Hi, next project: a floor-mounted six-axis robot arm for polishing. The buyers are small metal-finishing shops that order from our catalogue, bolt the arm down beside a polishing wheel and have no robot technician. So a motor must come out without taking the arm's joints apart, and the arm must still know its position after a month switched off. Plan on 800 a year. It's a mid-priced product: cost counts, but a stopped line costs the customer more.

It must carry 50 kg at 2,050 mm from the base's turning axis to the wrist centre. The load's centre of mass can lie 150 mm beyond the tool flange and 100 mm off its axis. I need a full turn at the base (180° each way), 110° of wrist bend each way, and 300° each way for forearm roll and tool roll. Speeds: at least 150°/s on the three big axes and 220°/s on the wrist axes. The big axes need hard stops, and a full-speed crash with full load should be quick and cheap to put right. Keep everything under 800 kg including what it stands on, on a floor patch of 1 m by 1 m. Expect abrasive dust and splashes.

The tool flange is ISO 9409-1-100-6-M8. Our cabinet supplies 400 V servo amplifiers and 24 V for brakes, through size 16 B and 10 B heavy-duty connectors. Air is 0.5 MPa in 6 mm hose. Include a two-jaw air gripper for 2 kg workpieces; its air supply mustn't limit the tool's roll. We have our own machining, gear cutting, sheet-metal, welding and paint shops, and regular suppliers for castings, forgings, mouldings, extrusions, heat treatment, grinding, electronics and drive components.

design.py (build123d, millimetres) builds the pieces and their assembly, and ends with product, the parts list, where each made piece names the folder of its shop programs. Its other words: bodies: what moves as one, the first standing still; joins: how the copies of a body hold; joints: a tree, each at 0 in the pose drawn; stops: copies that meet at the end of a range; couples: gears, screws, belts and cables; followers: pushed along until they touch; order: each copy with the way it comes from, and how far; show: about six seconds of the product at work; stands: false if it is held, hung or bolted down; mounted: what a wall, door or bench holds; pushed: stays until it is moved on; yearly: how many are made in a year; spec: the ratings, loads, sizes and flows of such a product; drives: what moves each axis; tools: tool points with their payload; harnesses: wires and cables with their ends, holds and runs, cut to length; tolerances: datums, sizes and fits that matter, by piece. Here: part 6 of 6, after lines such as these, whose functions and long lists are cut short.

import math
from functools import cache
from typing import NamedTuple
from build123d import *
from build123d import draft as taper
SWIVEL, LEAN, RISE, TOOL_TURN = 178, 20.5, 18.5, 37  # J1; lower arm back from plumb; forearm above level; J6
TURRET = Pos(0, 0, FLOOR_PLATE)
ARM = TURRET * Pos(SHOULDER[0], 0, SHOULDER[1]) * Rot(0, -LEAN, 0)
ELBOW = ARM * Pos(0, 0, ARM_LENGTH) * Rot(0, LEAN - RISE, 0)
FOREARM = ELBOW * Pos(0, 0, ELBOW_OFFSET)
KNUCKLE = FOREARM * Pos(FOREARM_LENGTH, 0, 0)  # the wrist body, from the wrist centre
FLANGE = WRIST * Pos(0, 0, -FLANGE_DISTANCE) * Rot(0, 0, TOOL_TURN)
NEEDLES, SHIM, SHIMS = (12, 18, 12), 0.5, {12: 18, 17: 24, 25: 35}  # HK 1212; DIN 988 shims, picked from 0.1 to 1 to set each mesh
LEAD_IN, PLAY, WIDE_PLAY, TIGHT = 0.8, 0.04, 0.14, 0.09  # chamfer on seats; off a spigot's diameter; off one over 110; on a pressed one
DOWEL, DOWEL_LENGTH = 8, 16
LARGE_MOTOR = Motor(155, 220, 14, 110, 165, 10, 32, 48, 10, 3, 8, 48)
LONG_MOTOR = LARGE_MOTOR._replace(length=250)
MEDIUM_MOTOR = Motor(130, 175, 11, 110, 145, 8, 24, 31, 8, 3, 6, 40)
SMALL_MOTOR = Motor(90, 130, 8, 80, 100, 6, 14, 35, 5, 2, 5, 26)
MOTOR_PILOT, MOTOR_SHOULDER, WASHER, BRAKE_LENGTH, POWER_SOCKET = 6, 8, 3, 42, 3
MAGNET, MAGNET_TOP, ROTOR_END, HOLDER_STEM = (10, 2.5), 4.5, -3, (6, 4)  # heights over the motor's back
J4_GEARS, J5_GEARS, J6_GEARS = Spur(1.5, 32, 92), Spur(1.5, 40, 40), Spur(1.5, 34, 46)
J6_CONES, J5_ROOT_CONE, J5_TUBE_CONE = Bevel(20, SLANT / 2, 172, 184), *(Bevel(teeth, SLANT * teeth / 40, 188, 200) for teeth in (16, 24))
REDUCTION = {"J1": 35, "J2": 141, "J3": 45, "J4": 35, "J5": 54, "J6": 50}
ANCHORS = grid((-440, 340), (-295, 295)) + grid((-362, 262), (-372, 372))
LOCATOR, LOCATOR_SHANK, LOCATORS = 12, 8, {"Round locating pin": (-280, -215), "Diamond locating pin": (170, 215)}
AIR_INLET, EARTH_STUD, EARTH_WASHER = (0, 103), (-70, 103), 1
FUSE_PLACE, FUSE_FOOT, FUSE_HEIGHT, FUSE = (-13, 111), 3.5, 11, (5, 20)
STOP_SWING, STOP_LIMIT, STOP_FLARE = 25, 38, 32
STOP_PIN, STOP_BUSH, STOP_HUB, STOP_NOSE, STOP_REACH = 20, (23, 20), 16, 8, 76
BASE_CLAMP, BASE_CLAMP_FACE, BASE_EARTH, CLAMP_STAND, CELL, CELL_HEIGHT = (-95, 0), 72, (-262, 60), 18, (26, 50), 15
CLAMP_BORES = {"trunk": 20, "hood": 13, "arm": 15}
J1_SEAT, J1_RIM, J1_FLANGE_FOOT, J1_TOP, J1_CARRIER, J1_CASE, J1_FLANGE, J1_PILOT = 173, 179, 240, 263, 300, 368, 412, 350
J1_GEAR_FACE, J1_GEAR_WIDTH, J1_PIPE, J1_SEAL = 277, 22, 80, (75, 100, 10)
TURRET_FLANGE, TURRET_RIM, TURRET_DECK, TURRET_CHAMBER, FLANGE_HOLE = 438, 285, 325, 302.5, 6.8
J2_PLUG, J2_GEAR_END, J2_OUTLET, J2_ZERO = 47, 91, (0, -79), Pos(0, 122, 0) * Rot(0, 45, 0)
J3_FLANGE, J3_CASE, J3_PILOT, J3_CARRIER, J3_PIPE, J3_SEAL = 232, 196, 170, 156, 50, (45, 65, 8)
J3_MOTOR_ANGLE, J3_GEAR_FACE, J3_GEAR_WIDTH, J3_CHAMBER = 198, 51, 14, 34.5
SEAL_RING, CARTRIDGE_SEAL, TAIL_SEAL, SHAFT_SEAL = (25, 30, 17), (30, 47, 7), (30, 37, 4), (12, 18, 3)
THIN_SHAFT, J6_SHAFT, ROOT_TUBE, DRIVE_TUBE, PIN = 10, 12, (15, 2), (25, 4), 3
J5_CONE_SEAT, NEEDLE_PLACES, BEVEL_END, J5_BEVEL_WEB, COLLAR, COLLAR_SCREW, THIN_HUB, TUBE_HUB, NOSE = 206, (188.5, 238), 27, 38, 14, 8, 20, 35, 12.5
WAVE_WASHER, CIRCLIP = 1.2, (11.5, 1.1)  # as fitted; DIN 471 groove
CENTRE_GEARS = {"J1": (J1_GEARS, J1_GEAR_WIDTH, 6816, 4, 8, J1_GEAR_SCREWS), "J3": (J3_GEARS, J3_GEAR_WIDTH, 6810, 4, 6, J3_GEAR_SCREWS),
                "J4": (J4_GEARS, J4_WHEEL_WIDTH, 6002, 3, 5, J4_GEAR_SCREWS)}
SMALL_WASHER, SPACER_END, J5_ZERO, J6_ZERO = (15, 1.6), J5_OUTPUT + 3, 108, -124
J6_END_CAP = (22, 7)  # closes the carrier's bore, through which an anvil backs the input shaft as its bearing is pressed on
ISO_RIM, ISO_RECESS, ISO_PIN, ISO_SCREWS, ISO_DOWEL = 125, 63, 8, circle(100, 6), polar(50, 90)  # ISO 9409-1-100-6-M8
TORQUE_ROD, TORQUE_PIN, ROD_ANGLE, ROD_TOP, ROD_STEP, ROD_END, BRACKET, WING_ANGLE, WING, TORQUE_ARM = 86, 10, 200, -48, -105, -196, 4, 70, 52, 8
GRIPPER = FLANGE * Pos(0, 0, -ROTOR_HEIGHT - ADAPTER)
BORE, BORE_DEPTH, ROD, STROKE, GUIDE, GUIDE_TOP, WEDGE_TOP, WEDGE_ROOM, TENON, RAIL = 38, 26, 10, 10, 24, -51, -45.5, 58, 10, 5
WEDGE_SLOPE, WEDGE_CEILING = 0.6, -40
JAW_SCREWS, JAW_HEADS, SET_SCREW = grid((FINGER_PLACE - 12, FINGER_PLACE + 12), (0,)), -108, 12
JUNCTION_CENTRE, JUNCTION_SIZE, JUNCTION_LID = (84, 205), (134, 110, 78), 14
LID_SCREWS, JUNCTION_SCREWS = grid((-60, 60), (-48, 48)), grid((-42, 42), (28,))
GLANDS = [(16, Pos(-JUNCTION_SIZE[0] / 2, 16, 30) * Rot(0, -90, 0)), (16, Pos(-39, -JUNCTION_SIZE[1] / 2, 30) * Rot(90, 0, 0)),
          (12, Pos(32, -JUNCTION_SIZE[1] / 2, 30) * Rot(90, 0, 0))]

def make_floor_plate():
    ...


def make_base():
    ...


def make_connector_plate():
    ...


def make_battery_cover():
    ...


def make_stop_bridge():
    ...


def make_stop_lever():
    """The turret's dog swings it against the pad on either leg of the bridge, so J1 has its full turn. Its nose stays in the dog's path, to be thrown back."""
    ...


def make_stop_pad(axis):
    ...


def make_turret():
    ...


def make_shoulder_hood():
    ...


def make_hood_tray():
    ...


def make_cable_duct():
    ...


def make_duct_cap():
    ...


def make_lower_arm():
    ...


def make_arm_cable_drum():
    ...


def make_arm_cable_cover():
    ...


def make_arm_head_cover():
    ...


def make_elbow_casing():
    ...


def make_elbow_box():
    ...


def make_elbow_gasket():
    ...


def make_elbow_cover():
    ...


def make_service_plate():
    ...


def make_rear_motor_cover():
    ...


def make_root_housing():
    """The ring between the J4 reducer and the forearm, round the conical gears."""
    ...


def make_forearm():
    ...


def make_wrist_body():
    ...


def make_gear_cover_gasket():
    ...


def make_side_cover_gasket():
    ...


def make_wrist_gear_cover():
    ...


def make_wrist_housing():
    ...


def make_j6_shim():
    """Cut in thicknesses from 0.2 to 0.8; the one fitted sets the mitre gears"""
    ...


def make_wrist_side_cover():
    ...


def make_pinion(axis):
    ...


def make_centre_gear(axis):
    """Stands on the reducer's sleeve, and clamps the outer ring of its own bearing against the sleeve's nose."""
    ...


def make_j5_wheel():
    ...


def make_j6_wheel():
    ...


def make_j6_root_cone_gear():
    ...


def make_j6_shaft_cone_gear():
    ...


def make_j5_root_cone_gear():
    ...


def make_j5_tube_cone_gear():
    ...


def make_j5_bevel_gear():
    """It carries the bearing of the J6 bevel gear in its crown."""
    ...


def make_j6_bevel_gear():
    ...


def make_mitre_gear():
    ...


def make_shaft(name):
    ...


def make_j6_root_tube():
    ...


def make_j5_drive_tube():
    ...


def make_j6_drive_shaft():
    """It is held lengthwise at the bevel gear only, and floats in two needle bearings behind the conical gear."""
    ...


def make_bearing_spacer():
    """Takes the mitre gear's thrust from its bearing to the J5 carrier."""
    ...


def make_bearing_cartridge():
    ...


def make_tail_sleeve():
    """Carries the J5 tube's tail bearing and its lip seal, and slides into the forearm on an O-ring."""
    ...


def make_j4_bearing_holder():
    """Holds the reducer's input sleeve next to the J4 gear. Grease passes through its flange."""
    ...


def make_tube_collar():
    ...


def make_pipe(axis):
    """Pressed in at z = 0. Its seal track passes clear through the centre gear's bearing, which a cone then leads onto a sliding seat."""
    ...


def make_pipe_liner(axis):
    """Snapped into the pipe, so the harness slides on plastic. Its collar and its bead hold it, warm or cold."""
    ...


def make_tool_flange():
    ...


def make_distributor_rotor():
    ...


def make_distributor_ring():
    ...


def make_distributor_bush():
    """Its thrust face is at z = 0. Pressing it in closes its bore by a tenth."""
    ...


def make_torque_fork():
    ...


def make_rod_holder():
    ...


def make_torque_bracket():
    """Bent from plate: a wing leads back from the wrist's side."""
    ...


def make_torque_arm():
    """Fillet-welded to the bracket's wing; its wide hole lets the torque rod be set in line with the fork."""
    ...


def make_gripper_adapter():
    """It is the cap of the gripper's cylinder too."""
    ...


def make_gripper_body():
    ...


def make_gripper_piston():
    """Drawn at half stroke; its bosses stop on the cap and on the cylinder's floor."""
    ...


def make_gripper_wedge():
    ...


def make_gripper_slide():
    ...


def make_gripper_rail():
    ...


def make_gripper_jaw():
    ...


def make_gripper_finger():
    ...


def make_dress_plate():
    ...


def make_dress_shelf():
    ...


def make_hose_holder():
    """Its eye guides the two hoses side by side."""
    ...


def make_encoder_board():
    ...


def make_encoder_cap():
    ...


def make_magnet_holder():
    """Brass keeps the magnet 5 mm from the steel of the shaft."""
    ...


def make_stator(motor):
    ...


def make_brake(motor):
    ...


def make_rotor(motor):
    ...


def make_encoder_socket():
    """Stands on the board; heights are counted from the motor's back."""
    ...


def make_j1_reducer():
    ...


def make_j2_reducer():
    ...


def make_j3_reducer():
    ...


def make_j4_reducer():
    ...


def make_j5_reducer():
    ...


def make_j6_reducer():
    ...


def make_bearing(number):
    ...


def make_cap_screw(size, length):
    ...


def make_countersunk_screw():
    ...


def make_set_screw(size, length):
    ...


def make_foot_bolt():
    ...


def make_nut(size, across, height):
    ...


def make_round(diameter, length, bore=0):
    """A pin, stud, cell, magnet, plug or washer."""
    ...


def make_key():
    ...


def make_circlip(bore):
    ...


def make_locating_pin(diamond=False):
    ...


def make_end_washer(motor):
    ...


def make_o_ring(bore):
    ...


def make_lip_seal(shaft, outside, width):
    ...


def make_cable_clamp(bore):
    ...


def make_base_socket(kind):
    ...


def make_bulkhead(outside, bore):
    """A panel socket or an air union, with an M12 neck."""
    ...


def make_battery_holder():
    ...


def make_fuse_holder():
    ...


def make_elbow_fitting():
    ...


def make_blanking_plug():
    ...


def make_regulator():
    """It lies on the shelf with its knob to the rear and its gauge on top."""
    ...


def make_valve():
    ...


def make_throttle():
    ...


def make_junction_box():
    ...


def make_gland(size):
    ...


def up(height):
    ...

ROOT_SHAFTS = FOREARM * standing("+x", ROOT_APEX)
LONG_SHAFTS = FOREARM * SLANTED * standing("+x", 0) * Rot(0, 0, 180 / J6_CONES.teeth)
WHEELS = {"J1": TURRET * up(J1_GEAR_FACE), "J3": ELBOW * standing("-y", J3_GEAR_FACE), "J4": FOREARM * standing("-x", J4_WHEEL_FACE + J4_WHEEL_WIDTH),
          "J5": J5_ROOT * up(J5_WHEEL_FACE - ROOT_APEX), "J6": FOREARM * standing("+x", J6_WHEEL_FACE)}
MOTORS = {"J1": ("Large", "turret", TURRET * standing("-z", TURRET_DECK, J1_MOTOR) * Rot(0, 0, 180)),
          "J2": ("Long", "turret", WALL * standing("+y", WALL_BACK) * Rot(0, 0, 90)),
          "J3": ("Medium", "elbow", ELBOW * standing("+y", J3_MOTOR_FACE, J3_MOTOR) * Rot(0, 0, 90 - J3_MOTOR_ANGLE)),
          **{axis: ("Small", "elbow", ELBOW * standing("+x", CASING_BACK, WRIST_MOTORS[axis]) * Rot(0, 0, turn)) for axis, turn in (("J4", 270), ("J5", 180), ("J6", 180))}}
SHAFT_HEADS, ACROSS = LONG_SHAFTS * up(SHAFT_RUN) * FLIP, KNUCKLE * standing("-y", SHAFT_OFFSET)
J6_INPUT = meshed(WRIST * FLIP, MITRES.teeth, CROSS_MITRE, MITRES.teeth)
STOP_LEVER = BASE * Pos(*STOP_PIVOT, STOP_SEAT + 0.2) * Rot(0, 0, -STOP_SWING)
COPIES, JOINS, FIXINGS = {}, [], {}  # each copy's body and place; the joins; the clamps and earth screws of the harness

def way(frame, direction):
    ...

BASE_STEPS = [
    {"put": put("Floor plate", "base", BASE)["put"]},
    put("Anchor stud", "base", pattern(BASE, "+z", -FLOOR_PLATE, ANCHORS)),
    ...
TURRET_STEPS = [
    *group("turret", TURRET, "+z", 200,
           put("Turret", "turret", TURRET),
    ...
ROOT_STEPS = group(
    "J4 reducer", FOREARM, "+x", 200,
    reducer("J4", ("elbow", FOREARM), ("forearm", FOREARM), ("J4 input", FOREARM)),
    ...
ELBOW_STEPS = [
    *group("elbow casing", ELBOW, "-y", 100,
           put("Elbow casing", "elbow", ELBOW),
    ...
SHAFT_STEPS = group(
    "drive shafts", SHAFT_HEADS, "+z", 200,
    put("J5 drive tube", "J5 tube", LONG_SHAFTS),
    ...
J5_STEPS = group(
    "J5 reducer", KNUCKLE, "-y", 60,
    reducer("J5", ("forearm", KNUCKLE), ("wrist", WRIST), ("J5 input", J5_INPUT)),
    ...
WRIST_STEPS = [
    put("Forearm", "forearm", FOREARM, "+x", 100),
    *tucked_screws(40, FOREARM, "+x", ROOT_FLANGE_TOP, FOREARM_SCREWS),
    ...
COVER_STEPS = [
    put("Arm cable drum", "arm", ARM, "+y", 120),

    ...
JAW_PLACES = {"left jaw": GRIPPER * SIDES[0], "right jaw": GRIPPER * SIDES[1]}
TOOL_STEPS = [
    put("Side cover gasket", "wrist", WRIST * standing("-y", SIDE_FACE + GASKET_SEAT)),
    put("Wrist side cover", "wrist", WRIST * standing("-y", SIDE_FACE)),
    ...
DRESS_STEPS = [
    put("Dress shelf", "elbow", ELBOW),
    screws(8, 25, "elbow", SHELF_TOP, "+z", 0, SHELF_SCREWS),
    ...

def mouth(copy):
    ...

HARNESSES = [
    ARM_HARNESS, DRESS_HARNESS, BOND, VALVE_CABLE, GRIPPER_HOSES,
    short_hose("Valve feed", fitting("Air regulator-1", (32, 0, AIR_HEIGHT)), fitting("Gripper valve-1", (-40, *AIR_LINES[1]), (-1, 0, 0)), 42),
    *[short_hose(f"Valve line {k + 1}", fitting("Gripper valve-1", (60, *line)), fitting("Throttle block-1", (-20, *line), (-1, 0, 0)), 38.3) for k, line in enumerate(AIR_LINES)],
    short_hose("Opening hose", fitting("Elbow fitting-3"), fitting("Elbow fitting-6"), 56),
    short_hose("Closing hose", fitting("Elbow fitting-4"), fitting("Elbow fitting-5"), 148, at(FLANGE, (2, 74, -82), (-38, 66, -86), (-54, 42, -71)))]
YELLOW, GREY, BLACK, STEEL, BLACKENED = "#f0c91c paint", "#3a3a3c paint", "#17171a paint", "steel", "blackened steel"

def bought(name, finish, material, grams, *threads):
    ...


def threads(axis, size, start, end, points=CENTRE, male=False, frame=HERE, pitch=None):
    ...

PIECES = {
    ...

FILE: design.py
    "Hard washer": bought("hardened washer ISO 7092 M8, 300 HV", BLACKENED, "steel", 1.5),
    **{f"Shim {bore}": bought(f"shim DIN 988 {bore} x {outside} x {SHIM}", STEEL, "spring steel", bore / 18) for bore, outside in SHIMS.items()},
    **{name: bought(f"{name.lower()} {LOCATOR} mm, hardened", STEEL, "steel", grams) for name, grams in zip(LOCATORS, (18, 13))},
    "Spring pin": bought("spring pin ISO 8752 3x20", BLACKENED, "spring steel", 0.8),
    "Anchor stud": bought("chemical anchor stud M20, drawn above the floor", "zinc steel", "steel", 140, threads("z", 20, 0, 58, male=True)),
    "J1 lip seal": bought("radial shaft seal 75x100x10", "black rubber", "rubber NBR", 45),
    "J3 lip seal": bought("radial shaft seal 45x65x8", "black rubber", "rubber NBR", 18),
    "J2 end cap": bought("end cap seal 47x7", "black rubber", "rubber NBR", 15),
    "J6 end cap": bought("end cap seal {}x{}".format(*J6_END_CAP), "black rubber", "rubber NBR", 4),
    **{f"Cable clamp {bore}": bought(f"hinged cable clamp {bore} mm, lined, with M6 stud", "zinc steel", "steel", bore + 15, threads("z", 6, 0, -9, male=True)) for bore in CLAMP_BORES.values()},
    "Power socket": bought("modular heavy-duty panel socket size 16 B: 8 poles 690 V 40 A and earth, 20 poles 500 V 16 A, 25 poles 50 V 4 A", "aluminium", "aluminium", 240),
    "Signal socket": bought("heavy-duty panel socket size 10 B, 42 poles, 250 V 10 A", "aluminium", "aluminium", 190),
    "Earth washer": bought("serrated lock washer DIN 6798 A 5.3", "zinc steel", "spring steel", 0.3),
    "Earth washer M6": bought("serrated lock washer DIN 6798 A 6.4", "zinc steel", "spring steel", 0.4),
    "Fuse holder": bought("open fuse holder for 5x20, with solder tags", "black plastic", "PA6", 3),
    "Fuse": bought("glass fuse 5x20, T 0.25 A", "clear", "glass", 1),
    "Tool socket": bought("M12 panel socket, 8 poles", "chrome", "brass", 25, threads("z", 12, 0, -14, male=True, pitch=1)),
    "Air union": bought("push-in bulkhead union for 6 mm hose", "chrome", "brass", 22, threads("z", 12, 0, -14, male=True, pitch=1)),
    "Panel nut": bought("panel nut M12x1", "chrome", "brass", 5, threads("z", 12, 0, 4, pitch=1)),
    "Elbow fitting": bought("push-in elbow M5 for 6 mm hose", "chrome", "brass", 9, threads("z", 5, 0, -3.2, male=True)),
    "Blanking plug": bought("blanking plug M5 with hexagon socket", "chrome", "brass", 2, threads("z", 5, 0, -3, male=True)),
    "Battery holder": bought("holder for four C cells in series, with leads", "black plastic", "PP", 45),
    "Cell": bought("alkaline cell LR14 (C), 1.5 V", "zinc steel", "steel", 68),
    "Air regulator": bought("pressure regulator with gauge, 0.5 MPa", "#55575c paint", "aluminium", 260),
    "Regulator knob": bought("pressure regulator with gauge, 0.5 MPa", "#2f6fb0 plastic", "PP", 20),
    "Gripper valve": bought("5/2 solenoid valve, bistable, 24 V 1 W", "#55575c paint", "aluminium", 180),
    "Throttle block": bought("twin one-way throttle for 6 mm hose", "aluminium", "aluminium", 60),
    "Junction box": bought("junction box 134x110x78 with terminal strip", "#8d8d90 paint", "aluminium", 520, threads("z", 4, JUNCTION_SIZE[2] - JUNCTION_LID, JUNCTION_SIZE[2] - JUNCTION_LID - 12, LID_SCREWS),
                           *[threads("z", size, 0, -4, frame=place, pitch=1.5) for size, place in GLANDS]),
    "Junction lid": bought("lid of the junction box 134x110", "#8d8d90 paint", "aluminium", 210),
    "Gland M12": {"bought": "GLAND M12"},
    "Gland M16": {"bought": "GLAND M16"}}


# ================================================================ joints and drives
def hinge(name, on, frame, direction, moves=None, **more):
    return {"name": name, "type": "hinge", "on": on, "moves": moves or name, "at": list(frame.position), "axis": way(frame, direction), **more}


def slide(name, frame, direction, **more):
    return {**hinge(name, "flange", frame, direction, **more), "type": "slide"}


def geared(follows, drive, ratio, first, second, **more):
    return {"follows": follows, "drive": drive, "ratio": ratio, "between": [first, second], **more}


WRIST_ANGLE = -90 - RISE
JOINTS = [
    hinge("J1", "base", TURRET * up(J1_SEAT), "+z", "turret", range=[-180 - SWIVEL, 180 - SWIVEL]),
    hinge("J2", "turret", ARM, "+y", "arm", range=[-90 + LEAN, 135 + LEAN]),
    hinge("J3", "arm", ELBOW, "-y", "elbow", range=[-75 - RISE + LEAN, 220 - RISE + LEAN]),
    hinge("J4", "elbow", FOREARM, "+x", "forearm", range=[-360, 360]),
    hinge("J5", "forearm", KNUCKLE, "-y", "wrist", range=[-125 - WRIST_ANGLE, 125 - WRIST_ANGLE]),
    hinge("J6", "wrist", FLANGE, "+z", "flange", range=[-360 - TOOL_TURN, 360 - TOOL_TURN]),
    hinge("stop lever", "base", STOP_LEVER, "+z", range=[STOP_SWING - STOP_LIMIT, STOP_SWING + STOP_LIMIT]),
    *[hinge(f"{axis} rotor", body, place, "+z") for axis, (_, body, place) in MOTORS.items()],
    *[hinge(f"{axis} input", MOTORS[axis][1], WHEELS[axis], "-z") for axis in CENTRE_GEARS],
    *[hinge(name, "forearm", ROOT_SHAFTS, "+z") for name in ("J5 root", "J6 root")],
    *[hinge(name, "forearm", LONG_SHAFTS, "+z") for name in ("J5 tube", "J6 shaft")],
    *[hinge(name, "forearm", ACROSS, "+z") for name in ("J5 input", "J6 cross")],
    hinge("J6 input", "wrist", J6_INPUT, "+z"),
    slide("piston", GRIPPER, "+z", range=[-STROKE / 2, STROKE / 2]),
    *[slide(name, place, "+x", range=[-WEDGE_SLOPE * STROKE / 2, WEDGE_SLOPE * STROKE / 2]) for name, place in JAW_PLACES.items()]]
COUPLES = [
    *[geared("J2 rotor" if axis == "J2" else f"{axis} input", axis, ratio, f"{axis} reducer input-1", f"{axis} reducer carrier-1", unit=True) for axis, ratio in REDUCTION.items()],
    *[geared(f"{axis} rotor", f"{axis} input", -gears.wheel / gears.pinion, f"{axis} pinion-1", f"{axis} centre gear-1") for axis, (gears, *_) in CENTRE_GEARS.items()],
    geared("J5 tube", "J5 input", 1, "J5 bevel gear-1", "J5 bevel gear-2"),
    geared("J5 root", "J5 tube", -J5_TUBE_CONE.teeth / J5_ROOT_CONE.teeth, "J5 root cone gear-1", "J5 tube cone gear-1"),
    geared("J5 rotor", "J5 root", -J5_GEARS.wheel / J5_GEARS.pinion, "J5 pinion-1", "J5 wheel-1"),
    geared("J6 cross", "J6 input", 1, "Mitre gear-1", "Mitre gear-2"),
    geared("J6 shaft", "J6 cross", 1, "J6 bevel gear-1", "J6 bevel gear-2"),
    geared("J6 root", "J6 shaft", -1, "J6 root cone gear-1", "J6 shaft cone gear-1"),
    geared("J6 rotor", "J6 root", -J6_GEARS.wheel / J6_GEARS.pinion, "J6 pinion-1", "J6 wheel-1"),
    *[geared(name, "piston", WEDGE_SLOPE, f"Gripper slide-{k + 1}", "Gripper wedge-1") for k, name in enumerate(JAW_PLACES)]]


def servo(axis, number, rated, peak, speed, **more):
    size = MOTORS[axis][0]
    return {"joint": axis, "by": [f"{size} stator-{number}", f"{size} rotor-{number}"], "rated": rated, "peak": peak, "speed": speed, "brake": True, **more}


# Torques are the motors' through the gearing, less its losses, and no more than the reducers bear. The J6 motor turns with J4 as well as with J5
# J1's amplifier holds it to 150 degrees a second, so that its stop can take a crash
DRIVES = [servo("J1", 1, 2340, 4900, 150), servo("J2", 1, 3100, 6000, 175), servo("J3", 1, 1080, 2450, 175), servo("J4", 1, 255, 660, 250),
          servo("J5", 2, 206, 520, 250, **{"with": "J4"}), servo("J6", 3, 150, 330, 355, **{"with": "J5"}),
          {"joint": "piston", "by": ["Gripper body-1", "Gripper piston-1"], "rated": 470, "peak": 510, "speed": 60}]


def placed(name, piece):
    return [place * piece for copy, (_, place) in COPIES.items() if copy.rsplit("-", 1)[0] == name]


if __name__ == "__main__":
    reducers = {"J1": make_j1_reducer(), "J2": make_j2_reducer(), "J3": make_j3_reducer(), "J4": make_j4_reducer(), "J5": make_j5_reducer(), "J6": make_j6_reducer()}
    (regulator, knob), (junction_box, junction_lid) = make_regulator(), make_junction_box()
    assembly = Compound(children=[
        *placed("Floor plate", make_floor_plate()),  # Floor plate
        *placed("Base", make_base()),  # Base
        *placed("J1 centre gear", make_centre_gear("J1")),  # J1 centre gear
        *placed("Turret", make_turret()),  # Turret
        *placed("J1 pipe", make_pipe("J1")),  # J1 pipe
        *placed("Stop lever", make_stop_lever()),  # Stop lever
        *placed("Stop bridge", make_stop_bridge()),  # Stop bridge
        *placed("J1 stop pad", make_stop_pad("J1")),  # J1 stop pad
        *placed("J2 stop pad", make_stop_pad("J2")),  # J2 stop pad
        *placed("J3 stop pad", make_stop_pad("J3")),  # J3 stop pad
        *placed("Magnet holder", make_magnet_holder()),  # Magnet holder
        *placed("Encoder board", make_encoder_board()),  # Encoder board
        *placed("Encoder cap", make_encoder_cap()),  # Encoder cap
        *placed("J1 pinion", make_pinion("J1")),  # J1 pinion
        *placed("Hood tray", make_hood_tray()),  # Hood tray
        *placed("Lower arm", make_lower_arm()),  # Lower arm
        *placed("J4 centre gear", make_centre_gear("J4")),  # J4 centre gear
        *placed("Root housing", make_root_housing()),  # Root housing
        *placed("J6 root tube", make_j6_root_tube()),  # J6 root tube
        *placed("J6 root cone gear", make_j6_root_cone_gear()),  # J6 root cone gear
        *placed("J6 wheel", make_j6_wheel()),  # J6 wheel
        *placed("J5 root shaft", make_shaft("J5 root shaft")),  # J5 root shaft
        *placed("J5 root cone gear", make_j5_root_cone_gear()),  # J5 root cone gear
        *placed("J5 wheel", make_j5_wheel()),  # J5 wheel
        *placed("Elbow casing", make_elbow_casing()),  # Elbow casing
        *placed("J3 pipe", make_pipe("J3")),  # J3 pipe
        *placed("J3 centre gear", make_centre_gear("J3")),  # J3 centre gear
        *placed("Elbow box", make_elbow_box()),  # Elbow box
        *placed("J3 pinion", make_pinion("J3")),  # J3 pinion
        *placed("J4 pinion", make_pinion("J4")),  # J4 pinion
        *placed("J5 pinion", make_pinion("J5")),  # J5 pinion
        *placed("J6 pinion", make_pinion("J6")),  # J6 pinion
        *placed("J5 drive tube", make_j5_drive_tube()),  # J5 drive tube
        *placed("J5 bevel gear", make_j5_bevel_gear()),  # J5 bevel gear
        *placed("Bearing cartridge", make_bearing_cartridge()),  # Bearing cartridge
        *placed("Tube collar", make_tube_collar()),  # Tube collar
        *placed("J5 tube cone gear", make_j5_tube_cone_gear()),  # J5 tube cone gear
        *placed("J6 drive shaft", make_j6_drive_shaft()),  # J6 drive shaft
        *placed("J6 bevel gear", make_j6_bevel_gear()),  # J6 bevel gear
        *placed("J6 shaft cone gear", make_j6_shaft_cone_gear()),  # J6 shaft cone gear
        *placed("J6 cross shaft", make_shaft("J6 cross shaft")),  # J6 cross shaft
        *placed("Bearing spacer", make_bearing_spacer()),  # Bearing spacer
        *placed("Mitre gear", make_mitre_gear()),  # Mitre gear
        *placed("Forearm", make_forearm()),  # Forearm
        *placed("Wrist body", make_wrist_body()),  # Wrist body
        *placed("Wrist housing", make_wrist_housing()),  # Wrist housing
        *placed("J6 shim", make_j6_shim()),  # J6 shim
        *placed("Tool flange", make_tool_flange()),  # Tool flange
        *placed("Gear cover gasket", make_gear_cover_gasket()),  # Gear cover gasket
        *placed("Wrist gear cover", make_wrist_gear_cover()),  # Wrist gear cover
        *placed("Arm cable drum", make_arm_cable_drum()),  # Arm cable drum
        *placed("Arm cable cover", make_arm_cable_cover()),  # Arm cable cover
        *placed("Cable duct", make_cable_duct()),  # Cable duct
        *placed("Connector plate", make_connector_plate()),  # Connector plate
        *placed("Battery cover", make_battery_cover()),  # Battery cover
        *placed("Duct cap", make_duct_cap()),  # Duct cap
        *placed("Shoulder hood", make_shoulder_hood()),  # Shoulder hood
        *placed("Arm head cover", make_arm_head_cover()),  # Arm head cover
        *placed("Service plate", make_service_plate()),  # Service plate
        *placed("Rear motor cover", make_rear_motor_cover()),  # Rear motor cover
        *placed("Elbow cover", make_elbow_cover()),  # Elbow cover
        *placed("Side cover gasket", make_side_cover_gasket()),  # Side cover gasket
        *placed("Wrist side cover", make_wrist_side_cover()),  # Wrist side cover
        *placed("Torque bracket", make_torque_bracket()),  # Torque bracket
        *placed("Torque arm", make_torque_arm()),  # Torque arm
        *placed("Rod holder", make_rod_holder()),  # Rod holder
        *placed("Distributor rotor", make_distributor_rotor()),  # Distributor rotor
        *placed("Distributor ring", make_distributor_ring()),  # Distributor ring
        *placed("Torque fork", make_torque_fork()),  # Torque fork
        *placed("Gripper body", make_gripper_body()),  # Gripper body
        *placed("Gripper piston", make_gripper_piston()),  # Gripper piston
        *placed("Gripper wedge", make_gripper_wedge()),  # Gripper wedge
        *placed("Gripper slide", make_gripper_slide()),  # Gripper slide
        *placed("Gripper rail", make_gripper_rail()),  # Gripper rail
        *placed("Gripper jaw", make_gripper_jaw()),  # Gripper jaw
        *placed("Gripper finger", make_gripper_finger()),  # Gripper finger
        *placed("Gripper adapter", make_gripper_adapter()),  # Gripper adapter
        *placed("Dress shelf", make_dress_shelf()),  # Dress shelf
        *placed("Dress plate", make_dress_plate()),  # Dress plate
        *placed("Hose holder", make_hose_holder()),  # Hose holder
        *placed("Tail sleeve", make_tail_sleeve()),  # Tail sleeve
        *placed("J4 bearing holder", make_j4_bearing_holder()),  # J4 bearing holder
        *placed("J1 pipe liner", make_pipe_liner("J1")),  # J1 pipe liner
        *placed("J3 pipe liner", make_pipe_liner("J3")),  # J3 pipe liner
        *placed("Distributor bush", make_distributor_bush()),  # Distributor bush
        *placed("Elbow gasket", make_elbow_gasket()),  # Elbow gasket
        *placed("Anchor stud", make_round(20, 58)),  # Anchor stud
        *placed("Washer M20", make_round(37, WASHER, 21)),  # Washer M20
        *placed("Anchor nut", make_nut(20, 30, 18)),  # Anchor nut
        *placed("Cable clamp 20", make_cable_clamp(20)),  # Cable clamp 20
        *placed("Foot bolt", make_foot_bolt()),  # Foot bolt
        *placed("J1 lip seal", make_lip_seal(*J1_SEAL)),  # J1 lip seal
        *placed("J1 reducer case", reducers["J1"][0]),  # J1 reducer case
        *placed("J1 reducer carrier", reducers["J1"][1]),  # J1 reducer carrier
        *placed("J1 reducer input", reducers["J1"][2]),  # J1 reducer input
        *placed("Grease plug", make_set_screw(10, 10)),  # Grease plug
        *placed("Stop pin", make_round(STOP_PIN, 70)),  # Stop pin
        *placed("J2 reducer case", reducers["J2"][0]),  # J2 reducer case
        *placed("J2 reducer carrier", reducers["J2"][1]),  # J2 reducer carrier
        *placed("J2 reducer input", reducers["J2"][2]),  # J2 reducer input
        *placed("Large stator", make_stator(LARGE_MOTOR)),  # Large stator
        *placed("Large brake", make_brake(LARGE_MOTOR)),  # Large brake
        *placed("Large rotor", make_rotor(LARGE_MOTOR)),  # Large rotor
        *placed("Long stator", make_stator(LONG_MOTOR)),  # Long stator
        *placed("Long brake", make_brake(LONG_MOTOR)),  # Long brake
        *placed("Long rotor", make_rotor(LONG_MOTOR)),  # Long rotor
        *placed("Encoder magnet", make_round(*MAGNET)),  # Encoder magnet
        *placed("Large end washer", make_end_washer(LARGE_MOTOR)),  # Large end washer
        *placed("Cable clamp 13", make_cable_clamp(13)),  # Cable clamp 13
        *placed("J2 end cap", make_round(J2_PLUG, 7)),  # J2 end cap
        *placed("J6 end cap", make_round(*J6_END_CAP)),  # J6 end cap
        *placed("J4 reducer case", reducers["J4"][0]),  # J4 reducer case
        *placed("J4 reducer carrier", reducers["J4"][1]),  # J4 reducer carrier
        *placed("J4 reducer input", reducers["J4"][2]),  # J4 reducer input
        *placed("Spring pin", make_round(PIN, THIN_HUB)),  # Spring pin
        *placed("Dowel", make_round(DOWEL, DOWEL_LENGTH)),  # Dowel
        *placed("Round locating pin", make_locating_pin()),  # Round locating pin
        *placed("Diamond locating pin", make_locating_pin(diamond=True)),  # Diamond locating pin
        *placed("Hub screw", make_set_screw(5, 5)),  # Hub screw

        *placed("Key", make_key()),  # Key
        *placed("Circlip", make_circlip(CIRCLIP[0])),  # Circlip
        *placed("Seal ring", make_round(*SEAL_RING[1:], SEAL_RING[0])),  # Seal ring
        *placed("Cartridge seal", make_lip_seal(*CARTRIDGE_SEAL)),  # Cartridge seal
        *placed("Tail seal", make_lip_seal(*TAIL_SEAL)),  # Tail seal
        *placed("Shaft seal", make_lip_seal(*SHAFT_SEAL)),  # Shaft seal
        *placed("Wave washer", make_round(17, WAVE_WASHER + CIRCLIP[1] - 1, 12.3)),  # Wave washer
        *placed("Hard washer", make_round(*SMALL_WASHER, 8.4)),  # Hard washer
        *placed("Shim 12", make_round(SHIMS[12], SHIM, 12.1)),  # Shim 12
        *placed("Shim 17", make_round(SHIMS[17], SHIM, 17.1)),  # Shim 17
        *placed("Shim 25", make_round(SHIMS[25], SHIM, 25.1)),  # Shim 25
        *placed("Needle bearing", make_round(*NEEDLES[1:], NEEDLES[0] + PLAY)),  # Needle bearing
        *placed("Stop bush", make_round(*STOP_BUSH, STOP_PIN + 2 * PLAY)),  # Stop bush
        *placed("Encoder socket", make_encoder_socket()),  # Encoder socket
        *placed("J3 reducer case", reducers["J3"][0]),  # J3 reducer case
        *placed("J3 reducer carrier", reducers["J3"][1]),  # J3 reducer carrier
        *placed("J3 reducer input", reducers["J3"][2]),  # J3 reducer input
        *placed("J3 lip seal", make_lip_seal(*J3_SEAL)),  # J3 lip seal
        *placed("Cable clamp 15", make_cable_clamp(15)),  # Cable clamp 15
        *placed("Earth washer", make_round(10, EARTH_WASHER, 5.3)),  # Earth washer
        *placed("Earth washer M6", make_round(11, EARTH_WASHER, 6.4)),  # Earth washer M6
        *placed("Medium stator", make_stator(MEDIUM_MOTOR)),  # Medium stator
        *placed("Medium brake", make_brake(MEDIUM_MOTOR)),  # Medium brake
        *placed("Medium rotor", make_rotor(MEDIUM_MOTOR)),  # Medium rotor
        *placed("Medium end washer", make_end_washer(MEDIUM_MOTOR)),  # Medium end washer
        *placed("Small stator", make_stator(SMALL_MOTOR)),  # Small stator
        *placed("Small brake", make_brake(SMALL_MOTOR)),  # Small brake
        *placed("Small rotor", make_rotor(SMALL_MOTOR)),  # Small rotor
        *placed("Small end washer", make_end_washer(SMALL_MOTOR)),  # Small end washer
        *placed("J5 reducer case", reducers["J5"][0]),  # J5 reducer case
        *placed("J5 reducer carrier", reducers["J5"][1]),  # J5 reducer carrier
        *placed("J5 reducer input", reducers["J5"][2]),  # J5 reducer input
        *placed("Port plug", make_set_screw(6, 6)),  # Port plug
        *placed("Wrist dowel", make_round(6, 14)),  # Wrist dowel
        *placed("J6 reducer case", reducers["J6"][0]),  # J6 reducer case
        *placed("J6 reducer carrier", reducers["J6"][1]),  # J6 reducer carrier
        *placed("J6 reducer input", reducers["J6"][2]),  # J6 reducer input
        *placed("Power socket", make_base_socket("Power")),  # Power socket
        *placed("Signal socket", make_base_socket("Signal")),  # Signal socket
        *placed("Air union", make_bulkhead(12, 4)),  # Air union
        *placed("Panel nut", make_nut(12, 17, 4)),  # Panel nut
        *placed("Battery holder", make_battery_holder()),  # Battery holder
        *placed("Fuse holder", make_fuse_holder()),  # Fuse holder
        *placed("Fuse", make_round(*FUSE)),  # Fuse
        *placed("Cell", make_round(*CELL)),  # Cell
        *placed("Tool socket", make_bulkhead(20, 15.2)),  # Tool socket
        *placed("Torque rod", make_round(TORQUE_PIN, 120)),  # Torque rod
        *placed("Tool dowel", make_round(ISO_PIN, 14)),  # Tool dowel
        *placed("Passage plug", make_set_screw(4, 4)),  # Passage plug
        *placed("Elbow fitting", make_elbow_fitting()),  # Elbow fitting
        *placed("Blanking plug", make_blanking_plug()),  # Blanking plug
        *placed("Rail screw", make_countersunk_screw()),  # Rail screw
        *placed("Set screw", make_set_screw(5, SET_SCREW)),  # Set screw
        *placed("Air regulator", regulator),  # Air regulator
        *placed("Regulator knob", knob),  # Regulator knob
        *placed("Gripper valve", make_valve()),  # Gripper valve
        *placed("Throttle block", make_throttle()),  # Throttle block
        *placed("Junction box", junction_box),  # Junction box
        *placed("Gland M16", make_gland(16)),  # Gland M16
        *placed("Gland M12", make_gland(12)),  # Gland M12
        *placed("Junction lid", junction_lid),  # Junction lid
        *placed("Bearing 6001 inner ring", make_bearing(6001)[0]),  # Bearing 6001 inner ring
        *placed("Bearing 6001 outer ring", make_bearing(6001)[1]),  # Bearing 6001 outer ring
        *placed("Bearing 6301 inner ring", make_bearing(6301)[0]),  # Bearing 6301 inner ring
        *placed("Bearing 6301 outer ring", make_bearing(6301)[1]),  # Bearing 6301 outer ring
        *placed("Bearing 6002 inner ring", make_bearing(6002)[0]),  # Bearing 6002 inner ring
        *placed("Bearing 6002 outer ring", make_bearing(6002)[1]),  # Bearing 6002 outer ring
        *placed("Bearing 6003 inner ring", make_bearing(6003)[0]),  # Bearing 6003 inner ring
        *placed("Bearing 6003 outer ring", make_bearing(6003)[1]),  # Bearing 6003 outer ring
        *placed("Bearing 6005 inner ring", make_bearing(6005)[0]),  # Bearing 6005 inner ring
        *placed("Bearing 6005 outer ring", make_bearing(6005)[1]),  # Bearing 6005 outer ring
        *placed("Bearing 6800 inner ring", make_bearing(6800)[0]),  # Bearing 6800 inner ring
        *placed("Bearing 6800 outer ring", make_bearing(6800)[1]),  # Bearing 6800 outer ring
        *placed("Bearing 6805 inner ring", make_bearing(6805)[0]),  # Bearing 6805 inner ring
        *placed("Bearing 6805 outer ring", make_bearing(6805)[1]),  # Bearing 6805 outer ring
        *placed("Bearing 6810 inner ring", make_bearing(6810)[0]),  # Bearing 6810 inner ring
        *placed("Bearing 6810 outer ring", make_bearing(6810)[1]),  # Bearing 6810 outer ring
        *placed("Bearing 6816 inner ring", make_bearing(6816)[0]),  # Bearing 6816 inner ring
        *placed("Bearing 6816 outer ring", make_bearing(6816)[1]),  # Bearing 6816 outer ring
        *placed("O-ring 7", make_o_ring(7)),  # O-ring 7
        *placed("O-ring 35", make_o_ring(35)),  # O-ring 35
        *placed("O-ring 39", make_o_ring(39)),  # O-ring 39
        *placed("O-ring 49", make_o_ring(49)),  # O-ring 49
        *placed("O-ring 59", make_o_ring(59)),  # O-ring 59
        *placed("O-ring 66", make_o_ring(66)),  # O-ring 66
        *placed("O-ring 65", make_o_ring(65)),  # O-ring 65
        *placed("O-ring 77", make_o_ring(77)),  # O-ring 77
        *placed("O-ring 93", make_o_ring(93)),  # O-ring 93
        *placed("O-ring 107", make_o_ring(107)),  # O-ring 107
        *placed("O-ring 112", make_o_ring(112)),  # O-ring 112
        *placed("O-ring 145", make_o_ring(145)),  # O-ring 145
        *placed("O-ring 167", make_o_ring(167)),  # O-ring 167
        *placed("O-ring 281", make_o_ring(281)),  # O-ring 281
        *placed("O-ring 297", make_o_ring(297)),  # O-ring 297
        *placed("O-ring 347", make_o_ring(347)),  # O-ring 347
        *placed("Screw M3x8", make_cap_screw(3, 8)),  # Screw M3x8
        *placed("Screw M3x16", make_cap_screw(3, 16)),  # Screw M3x16
        *placed("Screw M4x8", make_cap_screw(4, 8)),  # Screw M4x8
        *placed("Screw M4x12", make_cap_screw(4, 12)),  # Screw M4x12
        *placed("Screw M4x16", make_cap_screw(4, 16)),  # Screw M4x16
        *placed("Screw M5x6", make_cap_screw(5, 6)),  # Screw M5x6
        *placed("Screw M5x8", make_cap_screw(5, 8)),  # Screw M5x8
        *placed("Screw M5x12", make_cap_screw(5, 12)),  # Screw M5x12
        *placed("Screw M5x16", make_cap_screw(5, 16)),  # Screw M5x16
        *placed("Screw M5x20", make_cap_screw(5, 20)),  # Screw M5x20
        *placed("Screw M5x30", make_cap_screw(5, 30)),  # Screw M5x30
        *placed("Screw M5x40", make_cap_screw(5, 40)),  # Screw M5x40
        *placed("Screw M5x50", make_cap_screw(5, 50)),  # Screw M5x50
        *placed("Screw M5x55", make_cap_screw(5, 55)),  # Screw M5x55
        *placed("Screw M6x12", make_cap_screw(6, 12)),  # Screw M6x12
        *placed("Screw M6x16", make_cap_screw(6, 16)),  # Screw M6x16
        *placed("Screw M6x20", make_cap_screw(6, 20)),  # Screw M6x20
        *placed("Screw M6x35", make_cap_screw(6, 35)),  # Screw M6x35
        *placed("Screw M6x70", make_cap_screw(6, 70)),  # Screw M6x70
        *placed("Screw M8x20", make_cap_screw(8, 20)),  # Screw M8x20
        *placed("Screw M8x25", make_cap_screw(8, 25)),  # Screw M8x25
        *placed("Screw M8x30", make_cap_screw(8, 30)),  # Screw M8x30
        *placed("Screw M8x40", make_cap_screw(8, 40)),  # Screw M8x40
        *placed("Screw M8x45", make_cap_screw(8, 45)),  # Screw M8x45
        *placed("Screw M8x50", make_cap_screw(8, 50)),  # Screw M8x50
        *placed("Screw M8x55", make_cap_screw(8, 55)),  # Screw M8x55
        *placed("Screw M10x25", make_cap_screw(10, 25)),  # Screw M10x25
        *placed("Screw M10x40", make_cap_screw(10, 40)),  # Screw M10x40
        *placed("Screw M12x35", make_cap_screw(12, 35)),  # Screw M12x35
        *placed("Screw M12x45", make_cap_screw(12, 45)),  # Screw M12x45
        *placed("Screw M12x90", make_cap_screw(12, 90)),  # Screw M12x90
        *placed("Screw M16x25", make_cap_screw(16, 25)),  # Screw M16x25
        *placed("Screw M16x55", make_cap_screw(16, 55)),  # Screw M16x55
    ])

product = {
    "name": "Six-axis industrial robot arm",
    "yearly": 800,
    "pieces": PIECES,
    "bodies": {body: [copy for copy, (on, _) in COPIES.items() if on == body] for body, _ in COPIES.values()},
    "joins": JOINS,
    "joints": JOINTS,
    "couples": COUPLES,
    "followers": [{"joint": "stop lever", "between": ["Stop lever-1", "Turret-1"], "pushed": True}],
    # The controller ends each axis's range; the pads of J1, J2 and J3 stand beyond it.
    "stops": [{"joint": "piston", "at": STROKE / 2, "between": ["Gripper piston-1", "Gripper adapter-1"]},
              {"joint": "piston", "at": -STROKE / 2, "between": ["Gripper piston-1", "Gripper body-1"]}],
    "drives": DRIVES,
    # The payload is the flange's; the gripper on it presses with 150 N at each finger, after the friction of wedge and guides, for workpieces of 2 kg.
    "tools": [{"on": "Tool flange-1", "at": list(FLANGE.position), "payload_kg": 50}],
    "harnesses": HARNESSES,
    # These bands leave the cable pipes 0.05 to 0.1 of interference.
    "tolerances": {name: {"features": [{"at": point, "size": band}]} for name, point, band in (
        ("J1 pipe", [(J1_PIPE + TIGHT) / 2, 0, 8], "js6"), ("Turret", [J1_PIPE / 2, 0, TURRET_CHAMBER + 8], "H7"),
        ("J3 pipe", [(J3_PIPE + TIGHT) / 2, 0, 8], "js6"), ("Elbow casing", [J3_PIPE / 2, J3_CHAMBER - 8, 0], "H7"))},
    "order": BASE_STEPS + TURRET_STEPS + ELBOW_STEPS + WRIST_STEPS + COVER_STEPS + TOOL_STEPS + DRESS_STEPS,
    "show": [{"move": {"J2": 42, "J3": -12, "J5": 54, "J6": -25, "piston": STROKE / 2}, "seconds": 1.2},
             {"move": {"piston": -STROKE / 2}, "seconds": 0.3},
             {"move": {"J1": -185, "J2": 25, "J3": 5, "J5": 60}, "seconds": 2.1},
             {"move": {"J4": 70, "J5": 75, "J6": 150}, "seconds": 1.1},
             {"move": {"J1": 0, "J2": 0, "J3": 0, "J4": 0, "J5": 0, "J6": 0}, "seconds": 2.1},
             {"move": {"piston": 0}, "seconds": 0.3}],
    "stands": False,
    # The anchors go on into the floor
    "mounted": ["Floor plate-1", *[f"Anchor stud-{k + 1}" for k in range(len(ANCHORS))]],
    # 560 kg of robot, with 140 kg of floor plate and 12 kg of dress as estimated
    "spec": {"grams": 712000, "mates": [["Tool flange-1", "PCD 100"]], "volts": 400, "watts": 2500,
             "loads": [{"on": "Tool flange-1", "newtons": 490, "way": [0, 0, -1]}, {"in": "Gripper body-1", "bar": 5}],
             "flows": [{"of": "air", "bar": 5, "in": mouth(f"Elbow fitting-{k}"), "out": mouth(f"Elbow fitting-{k + 2}")} for k in (1, 2)]},
}
